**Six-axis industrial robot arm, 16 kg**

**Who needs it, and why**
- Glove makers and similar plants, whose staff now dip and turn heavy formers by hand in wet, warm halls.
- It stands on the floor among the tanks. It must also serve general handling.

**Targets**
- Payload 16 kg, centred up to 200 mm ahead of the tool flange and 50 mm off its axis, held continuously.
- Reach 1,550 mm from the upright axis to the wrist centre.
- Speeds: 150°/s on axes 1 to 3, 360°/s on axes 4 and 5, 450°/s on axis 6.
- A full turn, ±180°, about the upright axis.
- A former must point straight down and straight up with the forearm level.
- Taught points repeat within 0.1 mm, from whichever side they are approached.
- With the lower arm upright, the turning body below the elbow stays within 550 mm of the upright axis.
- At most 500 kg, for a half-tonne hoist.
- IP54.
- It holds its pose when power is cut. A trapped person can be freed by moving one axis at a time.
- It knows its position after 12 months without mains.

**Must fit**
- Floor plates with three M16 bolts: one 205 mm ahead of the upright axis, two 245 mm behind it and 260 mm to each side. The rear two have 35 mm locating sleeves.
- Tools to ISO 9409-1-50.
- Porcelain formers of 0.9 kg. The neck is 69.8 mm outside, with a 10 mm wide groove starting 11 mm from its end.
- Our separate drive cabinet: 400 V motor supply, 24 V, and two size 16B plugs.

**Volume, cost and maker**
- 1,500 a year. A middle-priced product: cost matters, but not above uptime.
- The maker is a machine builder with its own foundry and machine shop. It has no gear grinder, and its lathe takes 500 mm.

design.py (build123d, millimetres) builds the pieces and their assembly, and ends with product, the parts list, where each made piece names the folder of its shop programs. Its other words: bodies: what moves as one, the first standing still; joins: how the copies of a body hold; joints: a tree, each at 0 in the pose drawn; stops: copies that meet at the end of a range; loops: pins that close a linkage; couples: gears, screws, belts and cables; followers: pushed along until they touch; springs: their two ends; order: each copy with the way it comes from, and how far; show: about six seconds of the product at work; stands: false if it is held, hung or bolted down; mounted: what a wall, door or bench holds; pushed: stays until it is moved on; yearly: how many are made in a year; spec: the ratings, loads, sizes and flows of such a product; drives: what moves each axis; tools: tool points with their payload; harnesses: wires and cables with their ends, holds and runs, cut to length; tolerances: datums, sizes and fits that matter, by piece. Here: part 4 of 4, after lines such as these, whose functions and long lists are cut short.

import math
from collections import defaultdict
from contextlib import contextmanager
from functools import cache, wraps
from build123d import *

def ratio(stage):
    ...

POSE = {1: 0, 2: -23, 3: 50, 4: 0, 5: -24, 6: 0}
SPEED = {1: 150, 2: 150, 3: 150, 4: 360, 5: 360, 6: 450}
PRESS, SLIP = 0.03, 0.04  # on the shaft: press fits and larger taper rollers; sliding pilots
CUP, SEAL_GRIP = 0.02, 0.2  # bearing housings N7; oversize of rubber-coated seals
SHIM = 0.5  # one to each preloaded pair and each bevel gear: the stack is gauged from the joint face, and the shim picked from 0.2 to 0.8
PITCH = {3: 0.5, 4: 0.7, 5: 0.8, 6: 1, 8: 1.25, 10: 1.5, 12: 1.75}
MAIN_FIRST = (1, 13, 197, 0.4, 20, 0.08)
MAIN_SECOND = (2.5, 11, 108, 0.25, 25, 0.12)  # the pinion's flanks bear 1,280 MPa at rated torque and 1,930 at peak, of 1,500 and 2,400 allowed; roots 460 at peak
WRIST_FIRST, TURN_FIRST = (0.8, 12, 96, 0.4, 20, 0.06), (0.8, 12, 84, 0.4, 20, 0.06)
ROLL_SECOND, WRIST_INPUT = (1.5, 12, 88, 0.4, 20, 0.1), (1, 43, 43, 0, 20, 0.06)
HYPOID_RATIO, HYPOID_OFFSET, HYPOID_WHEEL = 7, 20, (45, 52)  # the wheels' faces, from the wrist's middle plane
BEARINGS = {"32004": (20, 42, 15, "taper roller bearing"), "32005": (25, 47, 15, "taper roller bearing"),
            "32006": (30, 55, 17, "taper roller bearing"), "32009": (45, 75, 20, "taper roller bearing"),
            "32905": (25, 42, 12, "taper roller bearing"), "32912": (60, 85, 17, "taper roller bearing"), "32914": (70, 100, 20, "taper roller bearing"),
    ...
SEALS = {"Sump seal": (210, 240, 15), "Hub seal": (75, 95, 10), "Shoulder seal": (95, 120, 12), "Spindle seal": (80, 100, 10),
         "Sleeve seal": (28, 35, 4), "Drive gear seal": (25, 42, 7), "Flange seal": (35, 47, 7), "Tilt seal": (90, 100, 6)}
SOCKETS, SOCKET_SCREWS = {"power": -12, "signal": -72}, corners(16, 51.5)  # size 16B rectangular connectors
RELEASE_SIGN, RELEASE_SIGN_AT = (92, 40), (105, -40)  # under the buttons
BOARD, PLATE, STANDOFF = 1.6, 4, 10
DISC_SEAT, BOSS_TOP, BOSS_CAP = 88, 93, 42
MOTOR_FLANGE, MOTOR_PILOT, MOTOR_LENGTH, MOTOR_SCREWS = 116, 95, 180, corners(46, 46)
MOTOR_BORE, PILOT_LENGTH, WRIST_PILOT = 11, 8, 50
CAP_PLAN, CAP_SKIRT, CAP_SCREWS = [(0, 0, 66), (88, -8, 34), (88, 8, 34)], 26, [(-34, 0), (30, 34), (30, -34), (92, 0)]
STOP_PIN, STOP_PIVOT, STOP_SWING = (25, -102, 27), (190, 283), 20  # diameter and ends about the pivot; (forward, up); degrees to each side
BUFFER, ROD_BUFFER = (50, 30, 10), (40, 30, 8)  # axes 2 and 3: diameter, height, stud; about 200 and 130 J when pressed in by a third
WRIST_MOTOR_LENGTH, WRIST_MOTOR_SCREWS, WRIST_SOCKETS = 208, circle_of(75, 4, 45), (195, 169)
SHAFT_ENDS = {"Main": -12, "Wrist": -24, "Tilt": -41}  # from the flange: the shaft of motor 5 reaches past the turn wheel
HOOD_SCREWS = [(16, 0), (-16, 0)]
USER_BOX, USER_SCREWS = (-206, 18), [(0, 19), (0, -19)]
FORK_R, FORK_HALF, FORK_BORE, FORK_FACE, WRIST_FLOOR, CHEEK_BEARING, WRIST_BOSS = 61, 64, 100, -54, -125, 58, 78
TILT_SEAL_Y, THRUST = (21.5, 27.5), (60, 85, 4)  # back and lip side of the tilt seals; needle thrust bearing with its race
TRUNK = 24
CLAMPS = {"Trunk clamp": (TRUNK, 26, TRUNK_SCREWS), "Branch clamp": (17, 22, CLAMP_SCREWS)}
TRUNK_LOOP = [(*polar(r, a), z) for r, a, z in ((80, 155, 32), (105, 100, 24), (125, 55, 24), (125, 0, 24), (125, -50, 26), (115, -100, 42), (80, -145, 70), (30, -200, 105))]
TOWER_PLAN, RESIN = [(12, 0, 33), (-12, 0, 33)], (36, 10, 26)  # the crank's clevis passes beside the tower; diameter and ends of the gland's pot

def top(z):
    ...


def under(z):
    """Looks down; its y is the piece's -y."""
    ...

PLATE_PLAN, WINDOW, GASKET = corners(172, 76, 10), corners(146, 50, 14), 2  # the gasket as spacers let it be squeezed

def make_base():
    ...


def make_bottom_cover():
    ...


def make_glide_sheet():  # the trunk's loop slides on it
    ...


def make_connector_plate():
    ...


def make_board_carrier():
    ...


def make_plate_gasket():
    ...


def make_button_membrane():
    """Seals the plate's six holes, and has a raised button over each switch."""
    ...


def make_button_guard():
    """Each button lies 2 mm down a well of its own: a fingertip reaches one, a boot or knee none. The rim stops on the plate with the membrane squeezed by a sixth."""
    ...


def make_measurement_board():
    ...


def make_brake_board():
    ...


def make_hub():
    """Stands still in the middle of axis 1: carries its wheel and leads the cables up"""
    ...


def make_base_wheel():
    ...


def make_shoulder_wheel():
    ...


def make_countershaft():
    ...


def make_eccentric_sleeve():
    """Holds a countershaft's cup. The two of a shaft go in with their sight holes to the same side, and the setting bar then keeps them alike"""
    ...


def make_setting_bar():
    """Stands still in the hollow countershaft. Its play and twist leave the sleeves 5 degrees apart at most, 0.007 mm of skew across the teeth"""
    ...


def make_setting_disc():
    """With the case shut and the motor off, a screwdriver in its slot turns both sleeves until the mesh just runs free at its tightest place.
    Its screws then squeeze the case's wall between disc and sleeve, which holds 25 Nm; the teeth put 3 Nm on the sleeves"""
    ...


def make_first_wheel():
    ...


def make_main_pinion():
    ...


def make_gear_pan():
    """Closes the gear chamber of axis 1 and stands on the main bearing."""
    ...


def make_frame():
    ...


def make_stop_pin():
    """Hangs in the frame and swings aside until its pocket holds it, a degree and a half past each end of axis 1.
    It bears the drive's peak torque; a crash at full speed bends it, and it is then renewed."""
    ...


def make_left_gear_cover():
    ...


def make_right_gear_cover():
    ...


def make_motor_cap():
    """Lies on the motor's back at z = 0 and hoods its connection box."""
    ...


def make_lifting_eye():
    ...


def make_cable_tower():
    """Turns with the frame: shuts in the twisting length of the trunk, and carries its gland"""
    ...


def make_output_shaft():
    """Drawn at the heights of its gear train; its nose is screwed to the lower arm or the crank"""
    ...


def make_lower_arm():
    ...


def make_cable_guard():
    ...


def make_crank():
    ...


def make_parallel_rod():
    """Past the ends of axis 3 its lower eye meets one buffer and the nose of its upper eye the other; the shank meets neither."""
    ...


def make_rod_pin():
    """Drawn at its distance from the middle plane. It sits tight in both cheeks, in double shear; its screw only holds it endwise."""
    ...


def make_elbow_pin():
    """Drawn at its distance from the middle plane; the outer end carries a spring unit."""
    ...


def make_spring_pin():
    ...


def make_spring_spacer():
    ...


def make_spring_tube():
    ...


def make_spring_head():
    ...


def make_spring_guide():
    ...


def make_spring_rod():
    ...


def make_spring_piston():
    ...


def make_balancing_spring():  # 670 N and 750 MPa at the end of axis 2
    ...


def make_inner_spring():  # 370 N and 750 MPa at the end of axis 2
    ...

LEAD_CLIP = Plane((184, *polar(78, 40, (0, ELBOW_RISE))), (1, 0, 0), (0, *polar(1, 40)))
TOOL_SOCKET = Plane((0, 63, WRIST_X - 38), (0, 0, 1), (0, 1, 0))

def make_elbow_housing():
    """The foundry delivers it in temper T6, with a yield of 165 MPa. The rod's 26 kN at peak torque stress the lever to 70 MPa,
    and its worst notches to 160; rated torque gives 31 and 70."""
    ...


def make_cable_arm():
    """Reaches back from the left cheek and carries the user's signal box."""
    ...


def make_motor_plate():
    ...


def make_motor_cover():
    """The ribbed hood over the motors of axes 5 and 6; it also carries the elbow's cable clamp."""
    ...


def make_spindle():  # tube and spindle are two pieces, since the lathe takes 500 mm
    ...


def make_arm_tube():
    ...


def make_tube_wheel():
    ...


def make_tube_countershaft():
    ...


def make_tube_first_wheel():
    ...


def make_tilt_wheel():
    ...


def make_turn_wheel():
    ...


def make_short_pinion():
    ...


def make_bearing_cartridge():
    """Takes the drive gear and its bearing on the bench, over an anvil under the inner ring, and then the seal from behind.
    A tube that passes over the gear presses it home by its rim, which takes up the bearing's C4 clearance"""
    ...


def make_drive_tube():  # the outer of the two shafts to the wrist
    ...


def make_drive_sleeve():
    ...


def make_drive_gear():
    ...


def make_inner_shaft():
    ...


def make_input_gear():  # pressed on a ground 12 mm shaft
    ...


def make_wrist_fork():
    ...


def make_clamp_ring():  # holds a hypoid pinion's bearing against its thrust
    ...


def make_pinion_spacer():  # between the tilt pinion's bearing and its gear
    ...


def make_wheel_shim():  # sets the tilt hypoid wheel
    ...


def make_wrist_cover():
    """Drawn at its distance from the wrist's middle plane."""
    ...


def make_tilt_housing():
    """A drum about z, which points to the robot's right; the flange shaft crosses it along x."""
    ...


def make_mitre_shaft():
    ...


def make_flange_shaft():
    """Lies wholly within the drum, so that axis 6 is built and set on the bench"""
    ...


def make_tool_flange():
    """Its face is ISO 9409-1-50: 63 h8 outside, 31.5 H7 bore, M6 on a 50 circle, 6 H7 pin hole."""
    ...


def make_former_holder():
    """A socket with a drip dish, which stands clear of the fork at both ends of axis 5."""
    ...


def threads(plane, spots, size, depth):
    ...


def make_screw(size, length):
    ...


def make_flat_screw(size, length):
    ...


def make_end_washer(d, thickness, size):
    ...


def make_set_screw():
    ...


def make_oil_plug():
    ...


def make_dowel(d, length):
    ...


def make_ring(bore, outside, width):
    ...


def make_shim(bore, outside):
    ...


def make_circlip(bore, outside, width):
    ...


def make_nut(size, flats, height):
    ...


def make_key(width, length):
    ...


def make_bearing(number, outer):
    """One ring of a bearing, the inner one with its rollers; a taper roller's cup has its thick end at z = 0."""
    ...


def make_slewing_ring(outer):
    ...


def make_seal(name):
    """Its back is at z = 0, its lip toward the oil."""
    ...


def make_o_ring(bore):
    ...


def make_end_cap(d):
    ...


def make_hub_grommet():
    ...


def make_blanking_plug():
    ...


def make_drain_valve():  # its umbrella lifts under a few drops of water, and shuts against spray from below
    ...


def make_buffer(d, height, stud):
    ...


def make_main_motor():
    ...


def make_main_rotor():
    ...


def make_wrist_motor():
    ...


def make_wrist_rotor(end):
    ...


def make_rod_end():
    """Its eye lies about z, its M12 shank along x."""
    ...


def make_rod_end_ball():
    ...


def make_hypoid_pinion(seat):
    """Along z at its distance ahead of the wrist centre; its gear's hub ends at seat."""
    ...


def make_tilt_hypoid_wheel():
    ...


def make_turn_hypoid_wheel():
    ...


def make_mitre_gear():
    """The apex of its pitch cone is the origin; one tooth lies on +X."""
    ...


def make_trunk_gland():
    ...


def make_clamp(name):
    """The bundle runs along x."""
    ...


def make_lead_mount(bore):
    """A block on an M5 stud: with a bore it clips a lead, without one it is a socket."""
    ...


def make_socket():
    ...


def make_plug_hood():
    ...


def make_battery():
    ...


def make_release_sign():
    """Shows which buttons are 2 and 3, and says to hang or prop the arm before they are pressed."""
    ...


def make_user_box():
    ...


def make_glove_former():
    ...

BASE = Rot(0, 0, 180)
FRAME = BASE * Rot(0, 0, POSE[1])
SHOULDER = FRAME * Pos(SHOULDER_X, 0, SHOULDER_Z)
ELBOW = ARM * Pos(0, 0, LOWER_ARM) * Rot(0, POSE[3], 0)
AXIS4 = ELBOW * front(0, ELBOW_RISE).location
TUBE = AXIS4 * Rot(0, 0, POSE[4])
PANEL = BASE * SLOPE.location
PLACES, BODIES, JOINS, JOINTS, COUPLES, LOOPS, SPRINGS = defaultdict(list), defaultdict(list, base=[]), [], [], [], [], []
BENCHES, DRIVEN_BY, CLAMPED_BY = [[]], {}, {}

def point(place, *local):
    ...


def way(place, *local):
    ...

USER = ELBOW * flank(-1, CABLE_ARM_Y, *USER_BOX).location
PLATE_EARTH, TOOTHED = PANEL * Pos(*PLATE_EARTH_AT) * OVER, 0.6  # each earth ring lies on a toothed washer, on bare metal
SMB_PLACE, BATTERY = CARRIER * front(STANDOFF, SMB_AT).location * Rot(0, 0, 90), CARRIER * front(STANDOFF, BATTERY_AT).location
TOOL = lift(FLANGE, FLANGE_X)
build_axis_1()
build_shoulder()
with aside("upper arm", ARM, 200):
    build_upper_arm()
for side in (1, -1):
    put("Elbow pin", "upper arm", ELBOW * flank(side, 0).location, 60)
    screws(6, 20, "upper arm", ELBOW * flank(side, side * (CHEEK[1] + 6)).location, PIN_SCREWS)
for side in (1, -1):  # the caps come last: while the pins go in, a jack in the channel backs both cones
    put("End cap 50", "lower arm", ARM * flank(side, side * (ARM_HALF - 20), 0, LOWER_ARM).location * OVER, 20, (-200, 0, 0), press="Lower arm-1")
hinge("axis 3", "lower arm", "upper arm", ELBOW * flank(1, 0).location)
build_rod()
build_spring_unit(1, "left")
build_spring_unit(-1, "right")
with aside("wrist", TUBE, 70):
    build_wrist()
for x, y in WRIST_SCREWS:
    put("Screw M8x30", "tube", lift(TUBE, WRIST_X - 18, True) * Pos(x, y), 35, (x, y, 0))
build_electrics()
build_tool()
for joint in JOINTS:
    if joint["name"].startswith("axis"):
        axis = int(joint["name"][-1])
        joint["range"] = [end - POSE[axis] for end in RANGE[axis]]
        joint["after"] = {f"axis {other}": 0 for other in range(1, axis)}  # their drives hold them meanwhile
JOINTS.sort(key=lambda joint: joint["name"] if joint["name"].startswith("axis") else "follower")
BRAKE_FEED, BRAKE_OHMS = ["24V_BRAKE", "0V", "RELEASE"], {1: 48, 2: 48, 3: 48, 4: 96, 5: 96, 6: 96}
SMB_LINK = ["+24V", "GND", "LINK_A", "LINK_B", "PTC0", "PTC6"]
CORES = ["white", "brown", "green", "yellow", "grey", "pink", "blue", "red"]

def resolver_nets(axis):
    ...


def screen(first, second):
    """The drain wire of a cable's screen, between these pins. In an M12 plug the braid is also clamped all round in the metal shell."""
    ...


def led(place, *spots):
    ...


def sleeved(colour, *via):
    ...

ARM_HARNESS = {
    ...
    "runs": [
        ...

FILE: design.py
        # The trunk lies in one slack turn on the glide sheet, then rises through the hub's two guide rings with room all round. The slack turn swings,
        # opens and closes with axis 1 and shares its twist: 160 degrees a metre over the whole run, and 410 if only the hanging 440 mm gave way,
        # which its thin screened cables still bear. Its cores lie loose and greased in the sleeve.
        sleeved("black", "base", 1120, *led(BASE, *TRUNK_LOOP, (0, 0, 158), (0, 0, 310)), "frame"),
        sleeved("orange", "frame", 420, *led(FRAME, (-24, 26, 470), (-56, 70, 432), (-90, 112, 365), (-165, 135, 335), (-215, 150, 326)), "deck"),
        sleeved("black", "frame", 460, *led(SHOULDER, (-45, 0, -50), (-45, 0, 90)), "arm 1"),
        sleeved("black", "arm 1", 172, "arm 2", 172, "arm 3"),
        sleeved("black", "arm 3", 300, *led(ELBOW, (0, 5, -30), (-60, 15, 12)), "elbow"),
        sleeved("orange", "deck", 170, *led(FRAME, (-295, 45, 335)), "motor 1"),
        sleeved("orange", "deck", 155, *led(FRAME, (-288, 58, 338)), "resolver 1"),
        sleeved("orange", "deck", 340, *led(FRAME, (-175, 235, 358)), "motor 2"),
        sleeved("orange", "deck", 380, *led(FRAME, (-170, 235, 342)), "resolver 2"),
        sleeved("orange", "deck", 520, *led(FRAME, (-305, 0, 325), (-235, -170, 335)), "motor 3"),
        sleeved("orange", "deck", 515, *led(FRAME, (-300, 0, 335), (-235, -170, 348)), "resolver 3"),
        sleeved("black", "elbow", 535, *led(ELBOW, (-260, 5, -5), (-360, -60, 60), (-335, -135, 175)), "motor 4"),
        sleeved("black", "elbow", 530, *led(ELBOW, (-260, 5, 8), (-348, -60, 60), (-320, -135, 160)), "resolver 4"),
        sleeved("black", "elbow", 180, *led(ELBOW, (-235, 35, 5)), "motor 5"),
        sleeved("black", "elbow", 150, *led(ELBOW, (-215, 32, 18)), "resolver 5"),
        sleeved("black", "elbow", 190, *led(ELBOW, (-235, -15, 5)), "motor 6"),
        sleeved("black", "elbow", 165, *led(ELBOW, (-215, -12, 18)), "resolver 6"),
        sleeved("blue", "elbow", 295, *led(ELBOW, (-260, 12, -20), (-325, 30, -15)), "user"),
    ],
    "wires": [
        *([f"{lead}{axis}" if lead != "PE" else "PE", f"power.{4 * axis - 3 + k}", f"motor {axis}.{k + 1}",
           f"{1 if axis < 4 else 0.5} mm2 flex 600 V {colour}", (5 if axis < 4 else 1.5) * (lead != "PE")]
          for axis in POSE for k, (lead, colour) in enumerate((("U", "brown"), ("V", "black"), ("W", "grey"), ("PE", "green-yellow")))),
        ["PE", "power.PE1", "earth.1", "1.5 mm2 green-yellow"], ["PE", "power.PE2", "plate earth.1", "1.5 mm2 green-yellow"],
        *([net, f"brakes.{axis + 6 * k}", f"motor {axis}.{5 + k}", "AWG24 flex 600 V " + colour, 24 / ohms]
          for axis, ohms in BRAKE_OHMS.items() for k, (net, colour) in enumerate(((f"BRAKE{axis}", "red"), ("0V", "blue")))),
        *([net, f"power.{25 + k}", f"brake feed.{k + 1}", "AWG20 " + colour, 2.3] for k, (net, colour) in enumerate(zip(BRAKE_FEED, ("red", "blue", "white"))))],
    "cables": [
        *({"kind": "8x0.08 screened robot cable, twisted pairs", "from": f"resolvers {1 if axis < 4 else 4}", "to": f"resolver {axis}",
           "cores": [[net, str(8 * ((axis - 1) % 3) + k + 5), str(k + 1), CORES[k], 0.02] for k, net in enumerate(resolver_nets(axis))]
           + screen((axis - 1) % 3 + 1, 9)} for axis in POSE),
        {"kind": "6x0.14 screened cable, twisted pairs", "from": "signal", "to": "link",
         "cores": [[net, str(k + 1), str(k + 1), CORES[k], 0.1] for k, net in enumerate(SMB_LINK)] + screen("PE1", 7)},
        {"kind": "8x0.08 screened robot cable, twisted pairs", "from": "signal", "to": "user",  # its cores are doubled back in the socket's crimps
         "cores": [[f"USER{k + 1}", str(k + 7), str(k + 1), colour, 0.25] for k, colour in enumerate(CORES)] + screen("PE2", 9)}],
}
BATTERY_LEAD = {
    "name": "Battery lead", "after": "@connector plate",
    "ends": {"battery": {"on": "Battery-1", "by": "JST XH 2", "at": point(BATTERY, 0, 0, 20), "out": way(BATTERY), "row": way(BATTERY, 1, 0, 0)},
             "board": {"board": "Measurement board-1", "ref": "J4"}},
    "runs": [{"via": ["battery", 205, *led(PANEL, (-100, 50, -60), (-105, 55, -125)), "board"], "cover": "twisted"}],
    "wires": [["BAT", "battery.1", "board.1", "AWG24 red", 0.05], ["GND", "battery.2", "board.2", "AWG24 black", 0.05]],
}
TOOL_LEAD = {  # the user's lead from the signal box to the wrist, with a sag for axis 4
    "name": "Tool lead",
    "ends": {"box": {"on": "User box-1", "by": "M12 4", "at": point(USER, -32, 16, 12), "out": way(USER, -1, 0, 0)},
             "tool": {"on": "Tool socket-1", "by": "M8 4", "at": point(TUBE * TOOL_SOCKET.location, -7, 0, 10), "out": way(TUBE, 0, 0, -1)}},
    "holds": {"lever": {"by": "tape", "on": "Elbow housing-1", "at": point(ELBOW, -170, -103, 15), "along": way(ELBOW, 1, 0, 0)},
              "cheek": {"by": "tape", "on": "Elbow housing-1", "at": point(ELBOW, 30, -94, 90), "along": way(ELBOW, 0.4, 0, 0.9)},
              "nose": {"by": "Lead clip-1", "at": point(ELBOW * LEAD_CLIP.location, 0, 0, 10), "along": way(AXIS4)}},
    "runs": [["box", 420, *led(ELBOW, (-320, 30, 25), (-320, -70, 20)), "lever", 235, "cheek", 340, *led(AXIS4, (-62, 72, 60), (10, 90, 100)), "nose",
              505, *led(AXIS4, (85, -10, 320), (85, 10, 430)), "tool"]],
    "cables": [{"kind": "4x0.14 robot cable", "d": 4.5, "from": "box", "to": "tool", "amps": 0.25}],
}


def floor_cable(number, name, kind, d, amps):
    """From a plug hood down to the floor, and on to the cabinet."""
    u = SOCKETS[name]
    return {"name": f"Floor {name} cable", "runs": [["plug", 375, "floor"]], "cables": [{"kind": kind, "d": d, "from": "plug", "to": "floor", "amps": amps}],
            "ends": {"plug": {"on": f"Socket-{number}", "drawn": f"Plug hood-{number}", "by": "heavy-duty", "at": point(PANEL, u, -76, 63), "out": way(PANEL, 0, -1, 0), "keyed": "coding pins"},
                     "floor": {"by": "open", "at": point(BASE, -860, -u, d / 2), "out": way(BASE, 1, 0, 0)}}}


HARNESSES = [ARM_HARNESS, BATTERY_LEAD, TOOL_LEAD, floor_cable(1, "power", "28x1 screened cable, grey", 17, 5), floor_cable(2, "signal", "14x0.25 screened cable, grey", 9, 0.25)]

# ---------------------------------------------------------------- parts list
ORANGE = "#e8622a paint"
GEAR_STEEL, SHAFT_STEEL, ALLOY = "case-hardening steel 16MnCr5", "alloy steel 42CrMo4", "aluminium A356"
MADE = {
    ("ductile iron", ORANGE): ["Base", "Lower arm", "Crank", "Parallel rod", "Wrist fork", "Tilt housing"],
    ("cast iron", ORANGE): ["Frame", "Gear pan"],
    (ALLOY, ORANGE): ["Left gear cover", "Right gear cover", "Motor cap", "Elbow housing", "Motor plate", "Motor cover", "Cable arm", "Arm tube", "Cable tower"],
    ("aluminium 6061-T6", ORANGE): ["Wrist cover"],
    ("aluminium 6061-T6", "aluminium"): ["Former holder", "Bearing cartridge"],
    (GEAR_STEEL, "steel"): ["Base wheel", "Shoulder wheel", "Countershaft", "First wheel", "Main pinion", "Tube wheel", "Tube countershaft",
                            "Tube first wheel", "Tilt wheel", "Turn wheel", "Short pinion", "Drive gear", "Input gear"],
    (SHAFT_STEEL, "steel"): ["Hub", "Output shaft", "Spindle", "Drive tube", "Drive sleeve", "Mitre shaft", "Flange shaft", "Eccentric sleeve"],
    ("hardened shaft steel", "steel"): ["Inner shaft"],
    (SHAFT_STEEL, "zinc steel"): ["Spring pin", "Tool flange"],
    (SHAFT_STEEL, ORANGE): ["Elbow pin"],
    (SHAFT_STEEL, "blackened steel"): ["Rod pin"],
    ("aluminium 6061-T6", "black anodised aluminium"): ["Button guard"],
    ("steel C45", "steel"): ["Setting bar"],
    ("structural steel S355", ORANGE): ["Spring tube", "Spring head", "Spring guide", "Lifting eye"],
    ("steel C45", ORANGE): ["Stop pin"],
    ("structural steel S355", "steel"): ["Clamp ring", "Setting disc"],
    ("steel DC01", "steel"): ["Wheel shim"],
    ("free-cutting steel 11SMnPb30", "steel"): ["Pinion spacer"],
    ("steel C45", "chrome"): ["Spring rod"],
    ("free-cutting steel 11SMnPb30", "zinc steel"): ["Spring spacer"],
    ("phosphor bronze", "bronze"): ["Spring piston"],
    ("spring steel", "blackened steel"): ["Balancing spring", "Inner spring"],
    ("steel DC01", ORANGE): ["Cable guard", "Bottom cover"],
    ("mild steel S235", ORANGE): ["Connector plate", "Board carrier"],
    ("rubber NBR", "black rubber"): ["Button membrane"],
    ("PET", "white plastic"): ["Glide sheet"],
    ("foam", "black rubber"): ["Plate gasket"],
    ("FR4", "green plastic"): ["Measurement board", "Brake board"],
}
MAIN_MOTOR = "AC servomotor 116 frame, 400 V, 7 Nm rated, 20 Nm peak, 4000 rpm at most, with resolver, thermistor and 24 V brake of 6 Nm"
WRIST_MOTOR = "AC servomotor 64 frame, 400 V, 1.3 Nm rated, 3.8 Nm peak, 4500 rpm, with resolver, thermistor and 24 V brake of 1.2 Nm"
SLEW_BEARING, ROD_END = "sealed crossed roller bearing RU228, 160x295x35", "rod end bearing GAR 12, M12"
TILT_SET, TURN_SET = (f"hypoid reducer set 49:7, offset 20, {hand} hand, lapped as a pair" for hand in ("right", "left"))
CONNECTOR = "heavy-duty rectangular connector size 16B, 40 contacts 16 A 500 V, with locking levers"


def bought(name, grams=None, finish="steel", material="steel", **more):
    return {"bought": name, "finish": finish, "material": material, **({"grams": grams} if grams else {}), **more}


def male(size, start, end):
    return [{"male": True, "d": size, "pitch": PITCH[size], "from": start, "to": end}]


PIECES = {name: {"folder": name.lower().replace(" ", "_"), "material": material, "finish": finish} for (material, finish), names in MADE.items() for name in names}
PIECES |= {name: {"bought": name.replace("Screw", "ISO4762").replace("Dowel", "ISO2338")} for name in PLACES if name.startswith(("Screw", "Dowel"))}
PIECES |= {name: {"bought": name.replace("Flat screw", "ISO10642")} for name in PLACES if name.startswith("Flat screw")}
PIECES |= {name: bought(f"parallel key DIN 6885 A {name[4]}x{name[4:]}") for name in PLACES if name.startswith("Key")}
PIECES |= {f"Bearing {number} {part}": {"bought": f"BEARING {number}"} if kind == "BEARING" else bought(f"{kind} {number}, {d}x{outside}x{width}")
           for number, (d, outside, width, kind) in BEARINGS.items() for part in ("inner", "outer")}
PIECES |= {name: bought("radial shaft seal {}x{}x{}".format(*size), None, "black rubber", "rubber FKM") for name, size in SEALS.items()}
PIECES |= {name: bought(f"shim ring {name[5:]}x{SHIM}") for name in PLACES if name.startswith("Shim")}
PIECES |= {name: bought(f"sealing end cap {name[8:]}x4", None, "black rubber", "rubber NBR") for name in PLACES if name.startswith("End cap")}  # steel cups in a 0.6 mm rubber coat
PIECES |= {name: bought(f"O-ring {bore - 4}x2", None, "black rubber", "rubber FKM")
           for name, bore in (("Main motor seal", MOTOR_PILOT), ("Wrist motor seal", WRIST_PILOT))}
PIECES |= {
    "Main motor": bought(MAIN_MOTOR, 8200, ORANGE, "aluminium", threads=threads(top(MOTOR_LENGTH), CAP_SCREWS, 5, 12)),
    "Main rotor": bought(MAIN_MOTOR, 2500),
    "Wrist motor": bought(WRIST_MOTOR, 2100, ORANGE, "aluminium", threads=threads(top(WRIST_MOTOR_LENGTH), HOOD_SCREWS, 5, 10)),
    "Wrist rotor": bought(WRIST_MOTOR, 750),
    "Tilt motor": bought(WRIST_MOTOR + ", long shaft", 2100, ORANGE, "aluminium", threads=threads(top(WRIST_MOTOR_LENGTH), HOOD_SCREWS, 5, 10)),
    "Tilt rotor": bought(WRIST_MOTOR + ", long shaft", 780),
    "Main bearing inner": bought(SLEW_BEARING, 4900),
    "Main bearing outer": bought(SLEW_BEARING, 6500),
    "Rod end": bought(ROD_END, 85, "zinc steel", threads=male(12, [18, 0, 0], [54, 0, 0])),
    "Rod end ball": bought(ROD_END, 12),
    "Tilt hypoid wheel": bought(TILT_SET), "Tilt hypoid pinion": bought(TILT_SET),
    "Turn hypoid wheel": bought(TURN_SET), "Turn hypoid pinion": bought(TURN_SET),
    "Mitre gear": bought("hardened and lapped mitre gear, module 2.5, 16 teeth, ground bore 17"),  # from the same gear maker, with its hub to order
    "Shaft needle bearing": bought("sealed drawn cup needle bearing HK1214-2RS, 12x16x14"),
    "Pinion needle bearing": bought("drawn cup needle bearing HK1512, 15x21x12"),
    "Needle thrust bearing": bought("needle thrust bearing AXK 6085 with race AS 6085, 60x85x4"),
    "Thrust washer": bought("thrust washer 12x24x1", None, "bronze", "bronze"),
    "End washer 32": bought("countersunk shaft end washer 32x4 for M6"),
    "End washer 22": bought("countersunk shaft end washer 22x3.5 for M5"),
    "Toothed washer": bought("toothed washer DIN 6798 A 5.3", None, "zinc steel"),
    "Trunk gland": bought(f"split flanged barrier gland with resin pot and dam, {TRUNK} mm, IP66", None, "black plastic", "PA6"),
    "Gland resin": bought("two-part flexible polyurethane potting resin", None, "black rubber", "TPU"),
    "Drain valve": bought("push-in umbrella drain valve for an 8 mm hole", None, "black rubber", "rubber NBR"),
    "Release sign": bought("self-adhesive printed sign {}x{}, buttons 2 and 3 drop the arm: hang or prop it first".format(*RELEASE_SIGN), None, "#f2c400 plastic", "PET"),
    "Boss cap": bought(f"sealing end cap {BOSS_CAP}x4, painted over", None, ORANGE, "rubber NBR"),
    "Screw plug": bought("socket screw plug M8", None, "blackened steel", threads=male(8, [0, 0, 0], [0, 0, -8])),
    "Grease shield": bought("sheet steel sealing washer for 32006"),
    "Gasket spacer": bought("spacer washer 6.4x10x2", None, "zinc steel"),
    "Hub grommet": bought("open grommet for a 62 mm hole, bore 56", None, "black rubber", "rubber NBR"),
    "Guide bush": bought("wrapped plain bush 18x20x15", None, "bronze", "bronze"),
    "Blanking plug": bought("blanking plug 8 mm", None, "black rubber", "rubber NBR"),
    "Sealing band": bought("self-adhesive sealing strip 10x3", None, "black rubber", "rubber NBR"),
    **{name: bought(f"polyurethane buffer {d}x{height}, 92 Shore A, on a steel plate with M{stud} stud", grams, "dark grey plastic", "TPU", threads=male(stud, [0, 0, 0], [0, 0, -12]))
       for name, (d, height, stud), grams in (("Buffer", BUFFER, 110), ("Rod buffer", ROD_BUFFER, 70))},
    "Oil plug": bought("socket screw plug M8 with bonded seal", None, "zinc steel", threads=male(8, [0, 0, 0], [0, 0, -8])),
    "Circlip 25": bought("circlip DIN 471 25x1.2", None, "blackened steel", "spring steel", flexible=True),
    "Washer M4": bought("large washer 4.3x15x1", None, "zinc steel"),
    "Washer M6": bought("washer DIN 9021 M6", None, "zinc steel"),
    "Lock nut": {"bought": "ISO4035 M12"},
    "Earth screw": {"bought": "ISO4762 M5x10"},
    "Plate earth screw": {"bought": "ISO4762 M5x6"},
    "Set screw": {"bought": "ISO4026 M8x12"},
    "Standoff": {"bought": "STANDOFF M3x10"},
    **{name: bought(f"hinged cable clamp {bore} mm", None, "black plastic", "PA6") for name, (bore, *_) in CLAMPS.items()},
    "Socket": bought(CONNECTOR, 180, "grey paint", "aluminium"),
    "Plug hood": bought(CONNECTOR, 280, "grey paint", "aluminium"),
    "Lead clip": bought("cable clip 4.5 mm with M5 stud", 6, "grey plastic", "PA6", threads=male(5, [0, 0, 0], [0, 0, -7])),
    "Tool socket": bought("M8 coupling, 4 poles, with M5 stud", 9, "dark grey plastic", "PA6", threads=male(5, [0, 0, 0], [0, 0, -7])),
    "Battery": bought("lithium battery pack 7.2 V 2.6 Ah, not rechargeable, with fuse and socket", 70, "black plastic", "ABS"),
    "User box": bought("signal distributor with three M12 sockets", 90, "dark grey plastic", "PA6", threads=threads(under(0), USER_SCREWS, 4, 10)),
    "Glove former": bought("porcelain glove former with a nitrile glove", 900, "#8fb0f5 plastic", "porcelain"),
}


def drive(axis, motor_rated, motor_peak, reduction, efficiency, limit=math.inf, **more):
    """limit: what the last gears bear; the cabinet keeps the current under it."""
    return {"joint": f"axis {axis}", "by": DRIVEN_BY[axis], "rated": int(min(motor_rated * reduction * efficiency, limit / 2)),
            "peak": int(min(motor_peak * reduction * efficiency, limit)), "speed": SPEED[axis], "brake": True, **more}


MAIN_RATIO = ratio(MAIN_FIRST) * ratio(MAIN_SECOND)
SHOW = [(0, 28, -38, 0, 10, 0, 1), (75, 25, -52, 0, 114, 0, 1.4), (75, 52, -40, 0, 75, 180, 1.2),
        (75, 25, -58, 0, 114, -220, 1.4), (-30, 20, -58, 200, 95, 0, 1.4), (0, 0, 0, 0, 0, 0, 1.2)]

if __name__ == "__main__":
    assembly = Compound(children=[
        *[place * make_gear_pan() for place in PLACES["Gear pan"]],  # Gear pan
        *[place * make_slewing_ring(False) for place in PLACES["Main bearing inner"]],  # Main bearing inner
        *[place * make_slewing_ring(True) for place in PLACES["Main bearing outer"]],  # Main bearing outer
        *[place * make_screw(10, 35) for place in PLACES["Screw M10x35"]],  # Screw M10x35
        *[place * make_oil_plug() for place in PLACES["Oil plug"]],  # Oil plug
        *[place * make_dowel(8, 18) for place in PLACES["Dowel 8x18"]],  # Dowel 8x18
        *[place * make_bearing("32004", False) for place in PLACES["Bearing 32004 inner"]],  # Bearing 32004 inner
        *[place * make_bearing("32004", True) for place in PLACES["Bearing 32004 outer"]],  # Bearing 32004 outer
        *[place * make_seal("Sump seal") for place in PLACES["Sump seal"]],  # Sump seal
        *[place * make_hub() for place in PLACES["Hub"]],  # Hub
        *[place * make_dowel(10, 22) for place in PLACES["Dowel 10x22"]],  # Dowel 10x22
        *[place * make_base_wheel() for place in PLACES["Base wheel"]],  # Base wheel
        *[place * make_screw(12, 35) for place in PLACES["Screw M12x35"]],  # Screw M12x35
        *[place * make_countershaft() for place in PLACES["Countershaft"]],  # Countershaft
        *[place * make_key(6, 14) for place in PLACES["Key 6x14"]],  # Key 6x14
        *[place * make_first_wheel() for place in PLACES["First wheel"]],  # First wheel
        *[place * make_frame() for place in PLACES["Frame"]],  # Frame
        *[place * make_seal("Hub seal") for place in PLACES["Hub seal"]],  # Hub seal
        *[place * make_eccentric_sleeve() for place in PLACES["Eccentric sleeve"]],  # Eccentric sleeve
        *[place * make_setting_bar() for place in PLACES["Setting bar"]],  # Setting bar
        *[place * make_setting_disc() for place in PLACES["Setting disc"]],  # Setting disc
        *[place * make_flat_screw(3, 10) for place in PLACES["Flat screw M3x10"]],  # Flat screw M3x10
        *[place * make_end_cap(BOSS_CAP) for place in PLACES["Boss cap"]],  # Boss cap
        *[place * make_shim(20, 28) for place in PLACES["Shim 20x28"]],  # Shim 20x28
        *[place * make_screw(8, 40) for place in PLACES["Screw M8x40"]],  # Screw M8x40
        *[place * make_base() for place in PLACES["Base"]],  # Base
        *[place * make_blanking_plug() for place in PLACES["Blanking plug"]],  # Blanking plug
        *[place * make_screw(10, 70) for place in PLACES["Screw M10x70"]],  # Screw M10x70
        *[place * make_hub_grommet() for place in PLACES["Hub grommet"]],  # Hub grommet
        *[place * make_cable_tower() for place in PLACES["Cable tower"]],  # Cable tower
        *[place * make_trunk_gland() for place in PLACES["Trunk gland"]],  # Trunk gland
        *[place * make_ring(TRUNK, RESIN[0], RESIN[2] - RESIN[1]) for place in PLACES["Gland resin"]],  # Gland resin
        *[place * make_stop_pin() for place in PLACES["Stop pin"]],  # Stop pin
        *[place * make_dowel(10, 50) for place in PLACES["Dowel 10x50"]],  # Dowel 10x50
        *[place * make_oil_plug() for place in PLACES["Screw plug"]],  # Screw plug
        *[place * make_screw(6, 12) for place in PLACES["Screw M6x12"]],  # Screw M6x12
        *[place * make_clamp("Trunk clamp") for place in PLACES["Trunk clamp"]],  # Trunk clamp
        *[place * make_clamp("Branch clamp") for place in PLACES["Branch clamp"]],  # Branch clamp
        *[place * make_screw(5, 16) for place in PLACES["Screw M5x16"]],  # Screw M5x16
        *[place * make_buffer(*BUFFER) for place in PLACES["Buffer"]],  # Buffer
        *[place * make_buffer(*ROD_BUFFER) for place in PLACES["Rod buffer"]],  # Rod buffer
        *[place * make_main_motor() for place in PLACES["Main motor"]],  # Main motor
        *[place * make_main_rotor() for place in PLACES["Main rotor"]],  # Main rotor
        *[place * make_o_ring(MOTOR_PILOT) for place in PLACES["Main motor seal"]],  # Main motor seal
        *[place * make_main_pinion() for place in PLACES["Main pinion"]],  # Main pinion
        *[place * make_screw(8, 25) for place in PLACES["Screw M8x25"]],  # Screw M8x25
        *[place * make_motor_cap() for place in PLACES["Motor cap"]],  # Motor cap
        *[place * make_screw(5, 12) for place in PLACES["Screw M5x12"]],  # Screw M5x12
        *[place * make_lower_arm() for place in PLACES["Lower arm"]],  # Lower arm
        *[place * make_end_cap(50) for place in PLACES["End cap 50"]],  # End cap 50
        *[place * make_shim(50, 55) for place in PLACES["Shim 50x55"]],  # Shim 50x55
        *[place * make_bearing("32006", False) for place in PLACES["Bearing 32006 inner"]],  # Bearing 32006 inner
        *[place * make_bearing("32006", True) for place in PLACES["Bearing 32006 outer"]],  # Bearing 32006 outer
        *[place * make_ring(30.1, 54, 0.3) for place in PLACES["Grease shield"]],  # Grease shield
        *[place * make_bearing("NA4910", False) for place in PLACES["Bearing NA4910 inner"]],  # Bearing NA4910 inner
        *[place * make_bearing("NA4910", True) for place in PLACES["Bearing NA4910 outer"]],  # Bearing NA4910 outer
        *[place * make_crank() for place in PLACES["Crank"]],  # Crank
        *[place * make_seal("Shoulder seal") for place in PLACES["Shoulder seal"]],  # Shoulder seal
        *[place * make_output_shaft() for place in PLACES["Output shaft"]],  # Output shaft
        *[place * make_bearing("32920", False) for place in PLACES["Bearing 32920 inner"]],  # Bearing 32920 inner
        *[place * make_bearing("32920", True) for place in PLACES["Bearing 32920 outer"]],  # Bearing 32920 outer
        *[place * make_shoulder_wheel() for place in PLACES["Shoulder wheel"]],  # Shoulder wheel
        *[place * make_screw(12, 100) for place in PLACES["Screw M12x100"]],  # Screw M12x100
        *[place * make_bearing("32009", False) for place in PLACES["Bearing 32009 inner"]],  # Bearing 32009 inner
        *[place * make_bearing("32009", True) for place in PLACES["Bearing 32009 outer"]],  # Bearing 32009 outer
        *[place * make_left_gear_cover() for place in PLACES["Left gear cover"]],  # Left gear cover
        *[place * make_shim(45, 55) for place in PLACES["Shim 45x55"]],  # Shim 45x55
        *[place * make_right_gear_cover() for place in PLACES["Right gear cover"]],  # Right gear cover
        *[place * make_elbow_housing() for place in PLACES["Elbow housing"]],  # Elbow housing
        *[place * make_bearing("32914", False) for place in PLACES["Bearing 32914 inner"]],  # Bearing 32914 inner
        *[place * make_bearing("32914", True) for place in PLACES["Bearing 32914 outer"]],  # Bearing 32914 outer
        *[place * make_seal("Spindle seal") for place in PLACES["Spindle seal"]],  # Spindle seal
        *[place * make_spindle() for place in PLACES["Spindle"]],  # Spindle
        *[place * make_dowel(6, 14) for place in PLACES["Dowel 6x14"]],  # Dowel 6x14
        *[place * make_arm_tube() for place in PLACES["Arm tube"]],  # Arm tube
        *[place * make_screw(6, 25) for place in PLACES["Screw M6x25"]],  # Screw M6x25
        *[place * make_shim(80, 85) for place in PLACES["Shim 80x85"]],  # Shim 80x85
        *[place * make_bearing("32912", False) for place in PLACES["Bearing 32912 inner"]],  # Bearing 32912 inner
        *[place * make_bearing("32912", True) for place in PLACES["Bearing 32912 outer"]],  # Bearing 32912 outer
        *[place * make_drive_tube() for place in PLACES["Drive tube"]],  # Drive tube
        *[place * make_drive_sleeve() for place in PLACES["Drive sleeve"]],  # Drive sleeve
        *[place * make_ring(12.04, 16 + 2 * CUP, 14) for place in PLACES["Shaft needle bearing"]],  # Shaft needle bearing
        *[place * make_bearing_cartridge() for place in PLACES["Bearing cartridge"]],  # Bearing cartridge
        *[place * make_drive_gear() for place in PLACES["Drive gear"]],  # Drive gear
        *[place * make_ring(12.1, 24, 1) for place in PLACES["Thrust washer"]],  # Thrust washer

        *[place * make_bearing("6005", False) for place in PLACES["Bearing 6005 inner"]],  # Bearing 6005 inner
        *[place * make_bearing("6005", True) for place in PLACES["Bearing 6005 outer"]],  # Bearing 6005 outer
        *[place * make_seal("Drive gear seal") for place in PLACES["Drive gear seal"]],  # Drive gear seal
        *[place * make_seal("Sleeve seal") for place in PLACES["Sleeve seal"]],  # Sleeve seal
        *[place * make_bearing("6805", False) for place in PLACES["Bearing 6805 inner"]],  # Bearing 6805 inner
        *[place * make_bearing("6805", True) for place in PLACES["Bearing 6805 outer"]],  # Bearing 6805 outer
        *[place * make_key(4, 20) for place in PLACES["Key 4x20"]],  # Key 4x20
        *[place * make_bearing("6001", False) for place in PLACES["Bearing 6001 inner"]],  # Bearing 6001 inner
        *[place * make_bearing("6001", True) for place in PLACES["Bearing 6001 outer"]],  # Bearing 6001 outer
        *[place * make_tube_wheel() for place in PLACES["Tube wheel"]],  # Tube wheel
        *[place * make_screw(5, 30) for place in PLACES["Screw M5x30"]],  # Screw M5x30
        *[place * make_tilt_wheel() for place in PLACES["Tilt wheel"]],  # Tilt wheel
        *[place * make_circlip(23.9, 31, 1.2) for place in PLACES["Circlip 25"]],  # Circlip 25
        *[place * make_inner_shaft() for place in PLACES["Inner shaft"]],  # Inner shaft
        *[place * make_input_gear() for place in PLACES["Input gear"]],  # Input gear
        *[place * make_key(4, 8) for place in PLACES["Key 4x8"]],  # Key 4x8
        *[place * make_turn_wheel() for place in PLACES["Turn wheel"]],  # Turn wheel
        *[place * make_ring(4.3, 15, 1) for place in PLACES["Washer M4"]],  # Washer M4
        *[place * make_screw(4, 10) for place in PLACES["Screw M4x10"]],  # Screw M4x10
        *[place * make_tube_countershaft() for place in PLACES["Tube countershaft"]],  # Tube countershaft
        *[place * make_tube_first_wheel() for place in PLACES["Tube first wheel"]],  # Tube first wheel
        *[place * make_motor_plate() for place in PLACES["Motor plate"]],  # Motor plate
        *[place * make_ring(217.7, 224, 10) for place in PLACES["Sealing band"]],  # Sealing band
        *[place * make_wrist_motor() for place in PLACES["Wrist motor"]],  # Wrist motor
        *[place * make_wrist_rotor(SHAFT_ENDS["Wrist"]) for place in PLACES["Wrist rotor"]],  # Wrist rotor
        *[place * make_wrist_motor() for place in PLACES["Tilt motor"]],  # Tilt motor
        *[place * make_wrist_rotor(SHAFT_ENDS["Tilt"]) for place in PLACES["Tilt rotor"]],  # Tilt rotor
        *[place * make_o_ring(WRIST_PILOT) for place in PLACES["Wrist motor seal"]],  # Wrist motor seal
        *[place * make_short_pinion() for place in PLACES["Short pinion"]],  # Short pinion
        *[place * make_motor_cover() for place in PLACES["Motor cover"]],  # Motor cover
        *[place * make_cable_arm() for place in PLACES["Cable arm"]],  # Cable arm
        *[place * make_user_box() for place in PLACES["User box"]],  # User box
        *[place * make_screw(4, 20) for place in PLACES["Screw M4x20"]],  # Screw M4x20
        *[place * make_screw(6, 20) for place in PLACES["Screw M6x20"]],  # Screw M6x20
        *[place * make_elbow_pin() for place in PLACES["Elbow pin"]],  # Elbow pin
        *[place * make_parallel_rod() for place in PLACES["Parallel rod"]],  # Parallel rod
        *[place * make_bearing("BS2-2205", False) for place in PLACES["Bearing BS2-2205 inner"]],  # Bearing BS2-2205 inner
        *[place * make_bearing("BS2-2205", True) for place in PLACES["Bearing BS2-2205 outer"]],  # Bearing BS2-2205 outer
        *[place * make_rod_pin() for place in PLACES["Rod pin"]],  # Rod pin
        *[place * make_spring_tube() for place in PLACES["Spring tube"]],  # Spring tube
        *[place * make_spring_head() for place in PLACES["Spring head"]],  # Spring head
        *[place * make_spring_rod() for place in PLACES["Spring rod"]],  # Spring rod
        *[place * make_spring_piston() for place in PLACES["Spring piston"]],  # Spring piston
        *[place * make_balancing_spring() for place in PLACES["Balancing spring"]],  # Balancing spring
        *[place * make_inner_spring() for place in PLACES["Inner spring"]],  # Inner spring
        *[place * make_spring_guide() for place in PLACES["Spring guide"]],  # Spring guide
        *[place * make_ring(18.06, 20 + PRESS, 15) for place in PLACES["Guide bush"]],  # Guide bush
        *[place * make_rod_end() for place in PLACES["Rod end"]],  # Rod end
        *[place * make_rod_end_ball() for place in PLACES["Rod end ball"]],  # Rod end ball
        *[place * make_nut(12, 18, 6) for place in PLACES["Lock nut"]],  # Lock nut
        *[place * make_ring(6.4, 18, 1.6) for place in PLACES["Washer M6"]],  # Washer M6
        *[place * make_spring_spacer() for place in PLACES["Spring spacer"]],  # Spring spacer
        *[place * make_spring_pin() for place in PLACES["Spring pin"]],  # Spring pin
        *[place * make_lifting_eye() for place in PLACES["Lifting eye"]],  # Lifting eye
        *[place * make_wrist_fork() for place in PLACES["Wrist fork"]],  # Wrist fork
        *[place * make_shim(42, 47) for place in PLACES["Shim 42x47"]],  # Shim 42x47
        *[place * make_mitre_shaft() for place in PLACES["Mitre shaft"]],  # Mitre shaft
        *[place * make_turn_hypoid_wheel() for place in PLACES["Turn hypoid wheel"]],  # Turn hypoid wheel
        *[place * make_bearing("32005", False) for place in PLACES["Bearing 32005 inner"]],  # Bearing 32005 inner
        *[place * make_bearing("32005", True) for place in PLACES["Bearing 32005 outer"]],  # Bearing 32005 outer
        *[place * make_key(6, 12) for place in PLACES["Key 6x12"]],  # Key 6x12
        *[place * make_shim(*THRUST[:2]) for place in PLACES["Shim 60x85"]],  # Shim 60x85
        *[place * make_ring(*THRUST) for place in PLACES["Needle thrust bearing"]],  # Needle thrust bearing
        *[place * make_shim(25, 32) for place in PLACES["Shim 25x32"]],  # Shim 25x32
        *[place * make_bearing("32905", False) for place in PLACES["Bearing 32905 inner"]],  # Bearing 32905 inner
        *[place * make_bearing("32905", True) for place in PLACES["Bearing 32905 outer"]],  # Bearing 32905 outer
        *[place * make_end_washer(32, 4, 6) for place in PLACES["End washer 32"]],  # End washer 32
        *[place * make_flat_screw(6, 16) for place in PLACES["Flat screw M6x16"]],  # Flat screw M6x16
        *[place * make_mitre_gear() for place in PLACES["Mitre gear"]],  # Mitre gear
        *[place * make_tilt_housing() for place in PLACES["Tilt housing"]],  # Tilt housing
        *[place * make_seal("Tilt seal") for place in PLACES["Tilt seal"]],  # Tilt seal
        *[place * make_flange_shaft() for place in PLACES["Flange shaft"]],  # Flange shaft
        *[place * make_wheel_shim() for place in PLACES["Wheel shim"]],  # Wheel shim
        *[place * make_bearing("7003", False) for place in PLACES["Bearing 7003 inner"]],  # Bearing 7003 inner
        *[place * make_bearing("7003", True) for place in PLACES["Bearing 7003 outer"]],  # Bearing 7003 outer
        *[place * make_bearing("7005", False) for place in PLACES["Bearing 7005 inner"]],  # Bearing 7005 inner
        *[place * make_bearing("7005", True) for place in PLACES["Bearing 7005 outer"]],  # Bearing 7005 outer
        *[place * make_seal("Flange seal") for place in PLACES["Flange seal"]],  # Flange seal
        *[place * make_tilt_hypoid_wheel() for place in PLACES["Tilt hypoid wheel"]],  # Tilt hypoid wheel
        *[place * make_wrist_cover() for place in PLACES["Wrist cover"]],  # Wrist cover
        *[place * make_screw(4, 12) for place in PLACES["Screw M4x12"]],  # Screw M4x12
        *[place * make_end_cap(42) for place in PLACES["End cap 42"]],  # End cap 42
        *[place * make_tool_flange() for place in PLACES["Tool flange"]],  # Tool flange
        *[place * make_shim(17, 22) for place in PLACES["Shim 17x22"]],  # Shim 17x22
        *[place * make_end_washer(22, 3.5, 5) for place in PLACES["End washer 22"]],  # End washer 22
        *[place * make_flat_screw(5, 16) for place in PLACES["Flat screw M5x16"]],  # Flat screw M5x16
        *[place * make_dowel(5, 12) for place in PLACES["Dowel 5x12"]],  # Dowel 5x12
        *[place * make_screw(5, 35) for place in PLACES["Screw M5x35"]],  # Screw M5x35
        *[place * make_end_cap(35) for place in PLACES["End cap 35"]],  # End cap 35
        *[place * make_ring(15.04, 21 + 2 * CUP, 12) for place in PLACES["Pinion needle bearing"]],  # Pinion needle bearing
        *[place * make_hypoid_pinion(WRIST_FLOOR) for place in PLACES["Turn hypoid pinion"]],  # Turn hypoid pinion
        *[place * make_bearing("3202", False) for place in PLACES["Bearing 3202 inner"]],  # Bearing 3202 inner
        *[place * make_bearing("3202", True) for place in PLACES["Bearing 3202 outer"]],  # Bearing 3202 outer
        *[place * make_hypoid_pinion(WRIST_FLOOR - 13) for place in PLACES["Tilt hypoid pinion"]],  # Tilt hypoid pinion
        *[place * make_shim(15, 21) for place in PLACES["Shim 15x21"]],  # Shim 15x21
        *[place * make_clamp_ring() for place in PLACES["Clamp ring"]],  # Clamp ring
        *[place * make_pinion_spacer() for place in PLACES["Pinion spacer"]],  # Pinion spacer
        *[place * make_screw(8, 30) for place in PLACES["Screw M8x30"]],  # Screw M8x30
        *[place * make_screw(5, 10) for place in PLACES["Earth screw"]],  # Earth screw
        *[place * make_screw(5, 6) for place in PLACES["Plate earth screw"]],  # Plate earth screw
        *[place * make_ring(5.3, 10, TOOTHED) for place in PLACES["Toothed washer"]],  # Toothed washer
        *[place * make_connector_plate() for place in PLACES["Connector plate"]],  # Connector plate
        *[place * make_board_carrier() for place in PLACES["Board carrier"]],  # Board carrier
        *[place * make_ring(3, 4.2, STANDOFF) for place in PLACES["Standoff"]],  # Standoff
        *[place * make_measurement_board() for place in PLACES["Measurement board"]],  # Measurement board
        *[place * make_screw(3, 8) for place in PLACES["Screw M3x8"]],  # Screw M3x8
        *[place * make_battery() for place in PLACES["Battery"]],  # Battery
        *[place * make_socket() for place in PLACES["Socket"]],  # Socket
        *[place * make_plug_hood() for place in PLACES["Plug hood"]],  # Plug hood
        *[place * make_screw(4, 8) for place in PLACES["Screw M4x8"]],  # Screw M4x8
        *[place * make_brake_board() for place in PLACES["Brake board"]],  # Brake board
        *[place * make_plate_gasket() for place in PLACES["Plate gasket"]],  # Plate gasket
        *[place * make_ring(6.4, 10, GASKET) for place in PLACES["Gasket spacer"]],  # Gasket spacer
        *[place * make_button_membrane() for place in PLACES["Button membrane"]],  # Button membrane
        *[place * make_button_guard() for place in PLACES["Button guard"]],  # Button guard
        *[place * make_release_sign() for place in PLACES["Release sign"]],  # Release sign
        *[place * make_screw(6, 16) for place in PLACES["Screw M6x16"]],  # Screw M6x16
        *[place * make_cable_guard() for place in PLACES["Cable guard"]],  # Cable guard
        *[place * make_screw(5, 10) for place in PLACES["Screw M5x10"]],  # Screw M5x10
        *[place * make_bottom_cover() for place in PLACES["Bottom cover"]],  # Bottom cover
        *[place * make_glide_sheet() for place in PLACES["Glide sheet"]],  # Glide sheet
        *[place * make_drain_valve() for place in PLACES["Drain valve"]],  # Drain valve
        *[place * make_lead_mount(4.5) for place in PLACES["Lead clip"]],  # Lead clip
        *[place * make_lead_mount(0) for place in PLACES["Tool socket"]],  # Tool socket
        *[place * make_former_holder() for place in PLACES["Former holder"]],  # Former holder
        *[place * make_glove_former() for place in PLACES["Glove former"]],  # Glove former
        *[place * make_set_screw() for place in PLACES["Set screw"]],  # Set screw
    ])

product = {
    "name": "Six-axis industrial robot arm with parallel rod, 16 kg",
    "yearly": 1500,
    "pieces": PIECES,
    "bodies": BODIES,
    "joins": JOINS,  # the bottom cover and the screwed faces of all oil rooms also get liquid flange sealant
    "joints": JOINTS,  # just past their ranges, axis 1 meets its stop pin, and axes 2 and 3 their buffers
    "followers": [{"joint": "stop pin", "between": ["Stop pin-1", "Base-1"], "pushed": True}],
    "stops": [{"joint": "stop pin", "at": end, "between": ["Stop pin-1", "Frame-1"]} for end in (-STOP_SWING, STOP_SWING)],
    "loops": LOOPS,
    "couples": COUPLES,
    "springs": SPRINGS,
    "drives": [drive(1, 7, 20, MAIN_RATIO, 0.94, 2200), drive(2, 7, 20, MAIN_RATIO, 0.94, 2200), drive(3, 7, 20, MAIN_RATIO, 0.94, 2200, **{"with": "axis 2"}),
               drive(4, 1.3, 3.8, ratio(WRIST_FIRST) * ratio(ROLL_SECOND), 0.92),
               drive(5, 1.3, 3.8, ratio(WRIST_FIRST) * HYPOID_RATIO, 0.8, 120, **{"with": "axis 4"}),
               drive(6, 1.3, 3.8, ratio(TURN_FIRST) * HYPOID_RATIO, 0.78, 40, **{"with": "axis 5"})],  # motor 6 turns with axis 4 as well
    "tools": [{"on": "Tool flange-1", "at": point(TOOL), "payload_kg": 16}],
    # On the bench a carbide reamer takes each output wheel's dowel hole through wheel and seat at once, and the two stay a pair
    "tolerances": {"together": [["Hub", "Base wheel"], ["Output shaft", "Shoulder wheel"], ["Spindle", "Tube wheel"]]},
    "harnesses": HARNESSES,
    "order": BENCHES[0],
    "show": [{"move": {f"axis {k}": angle for k, angle in zip(POSE, angles)}, "seconds": seconds} for *angles, seconds in SHOW],
    "stands": False,
    "mounted": ["Base-1"],
    "spec": {"grams": 382000, "ip": 54, "mates": [["Tool flange-1", "PCD 50"]]},  # 380 kg, and 2 kg of holder and former
}
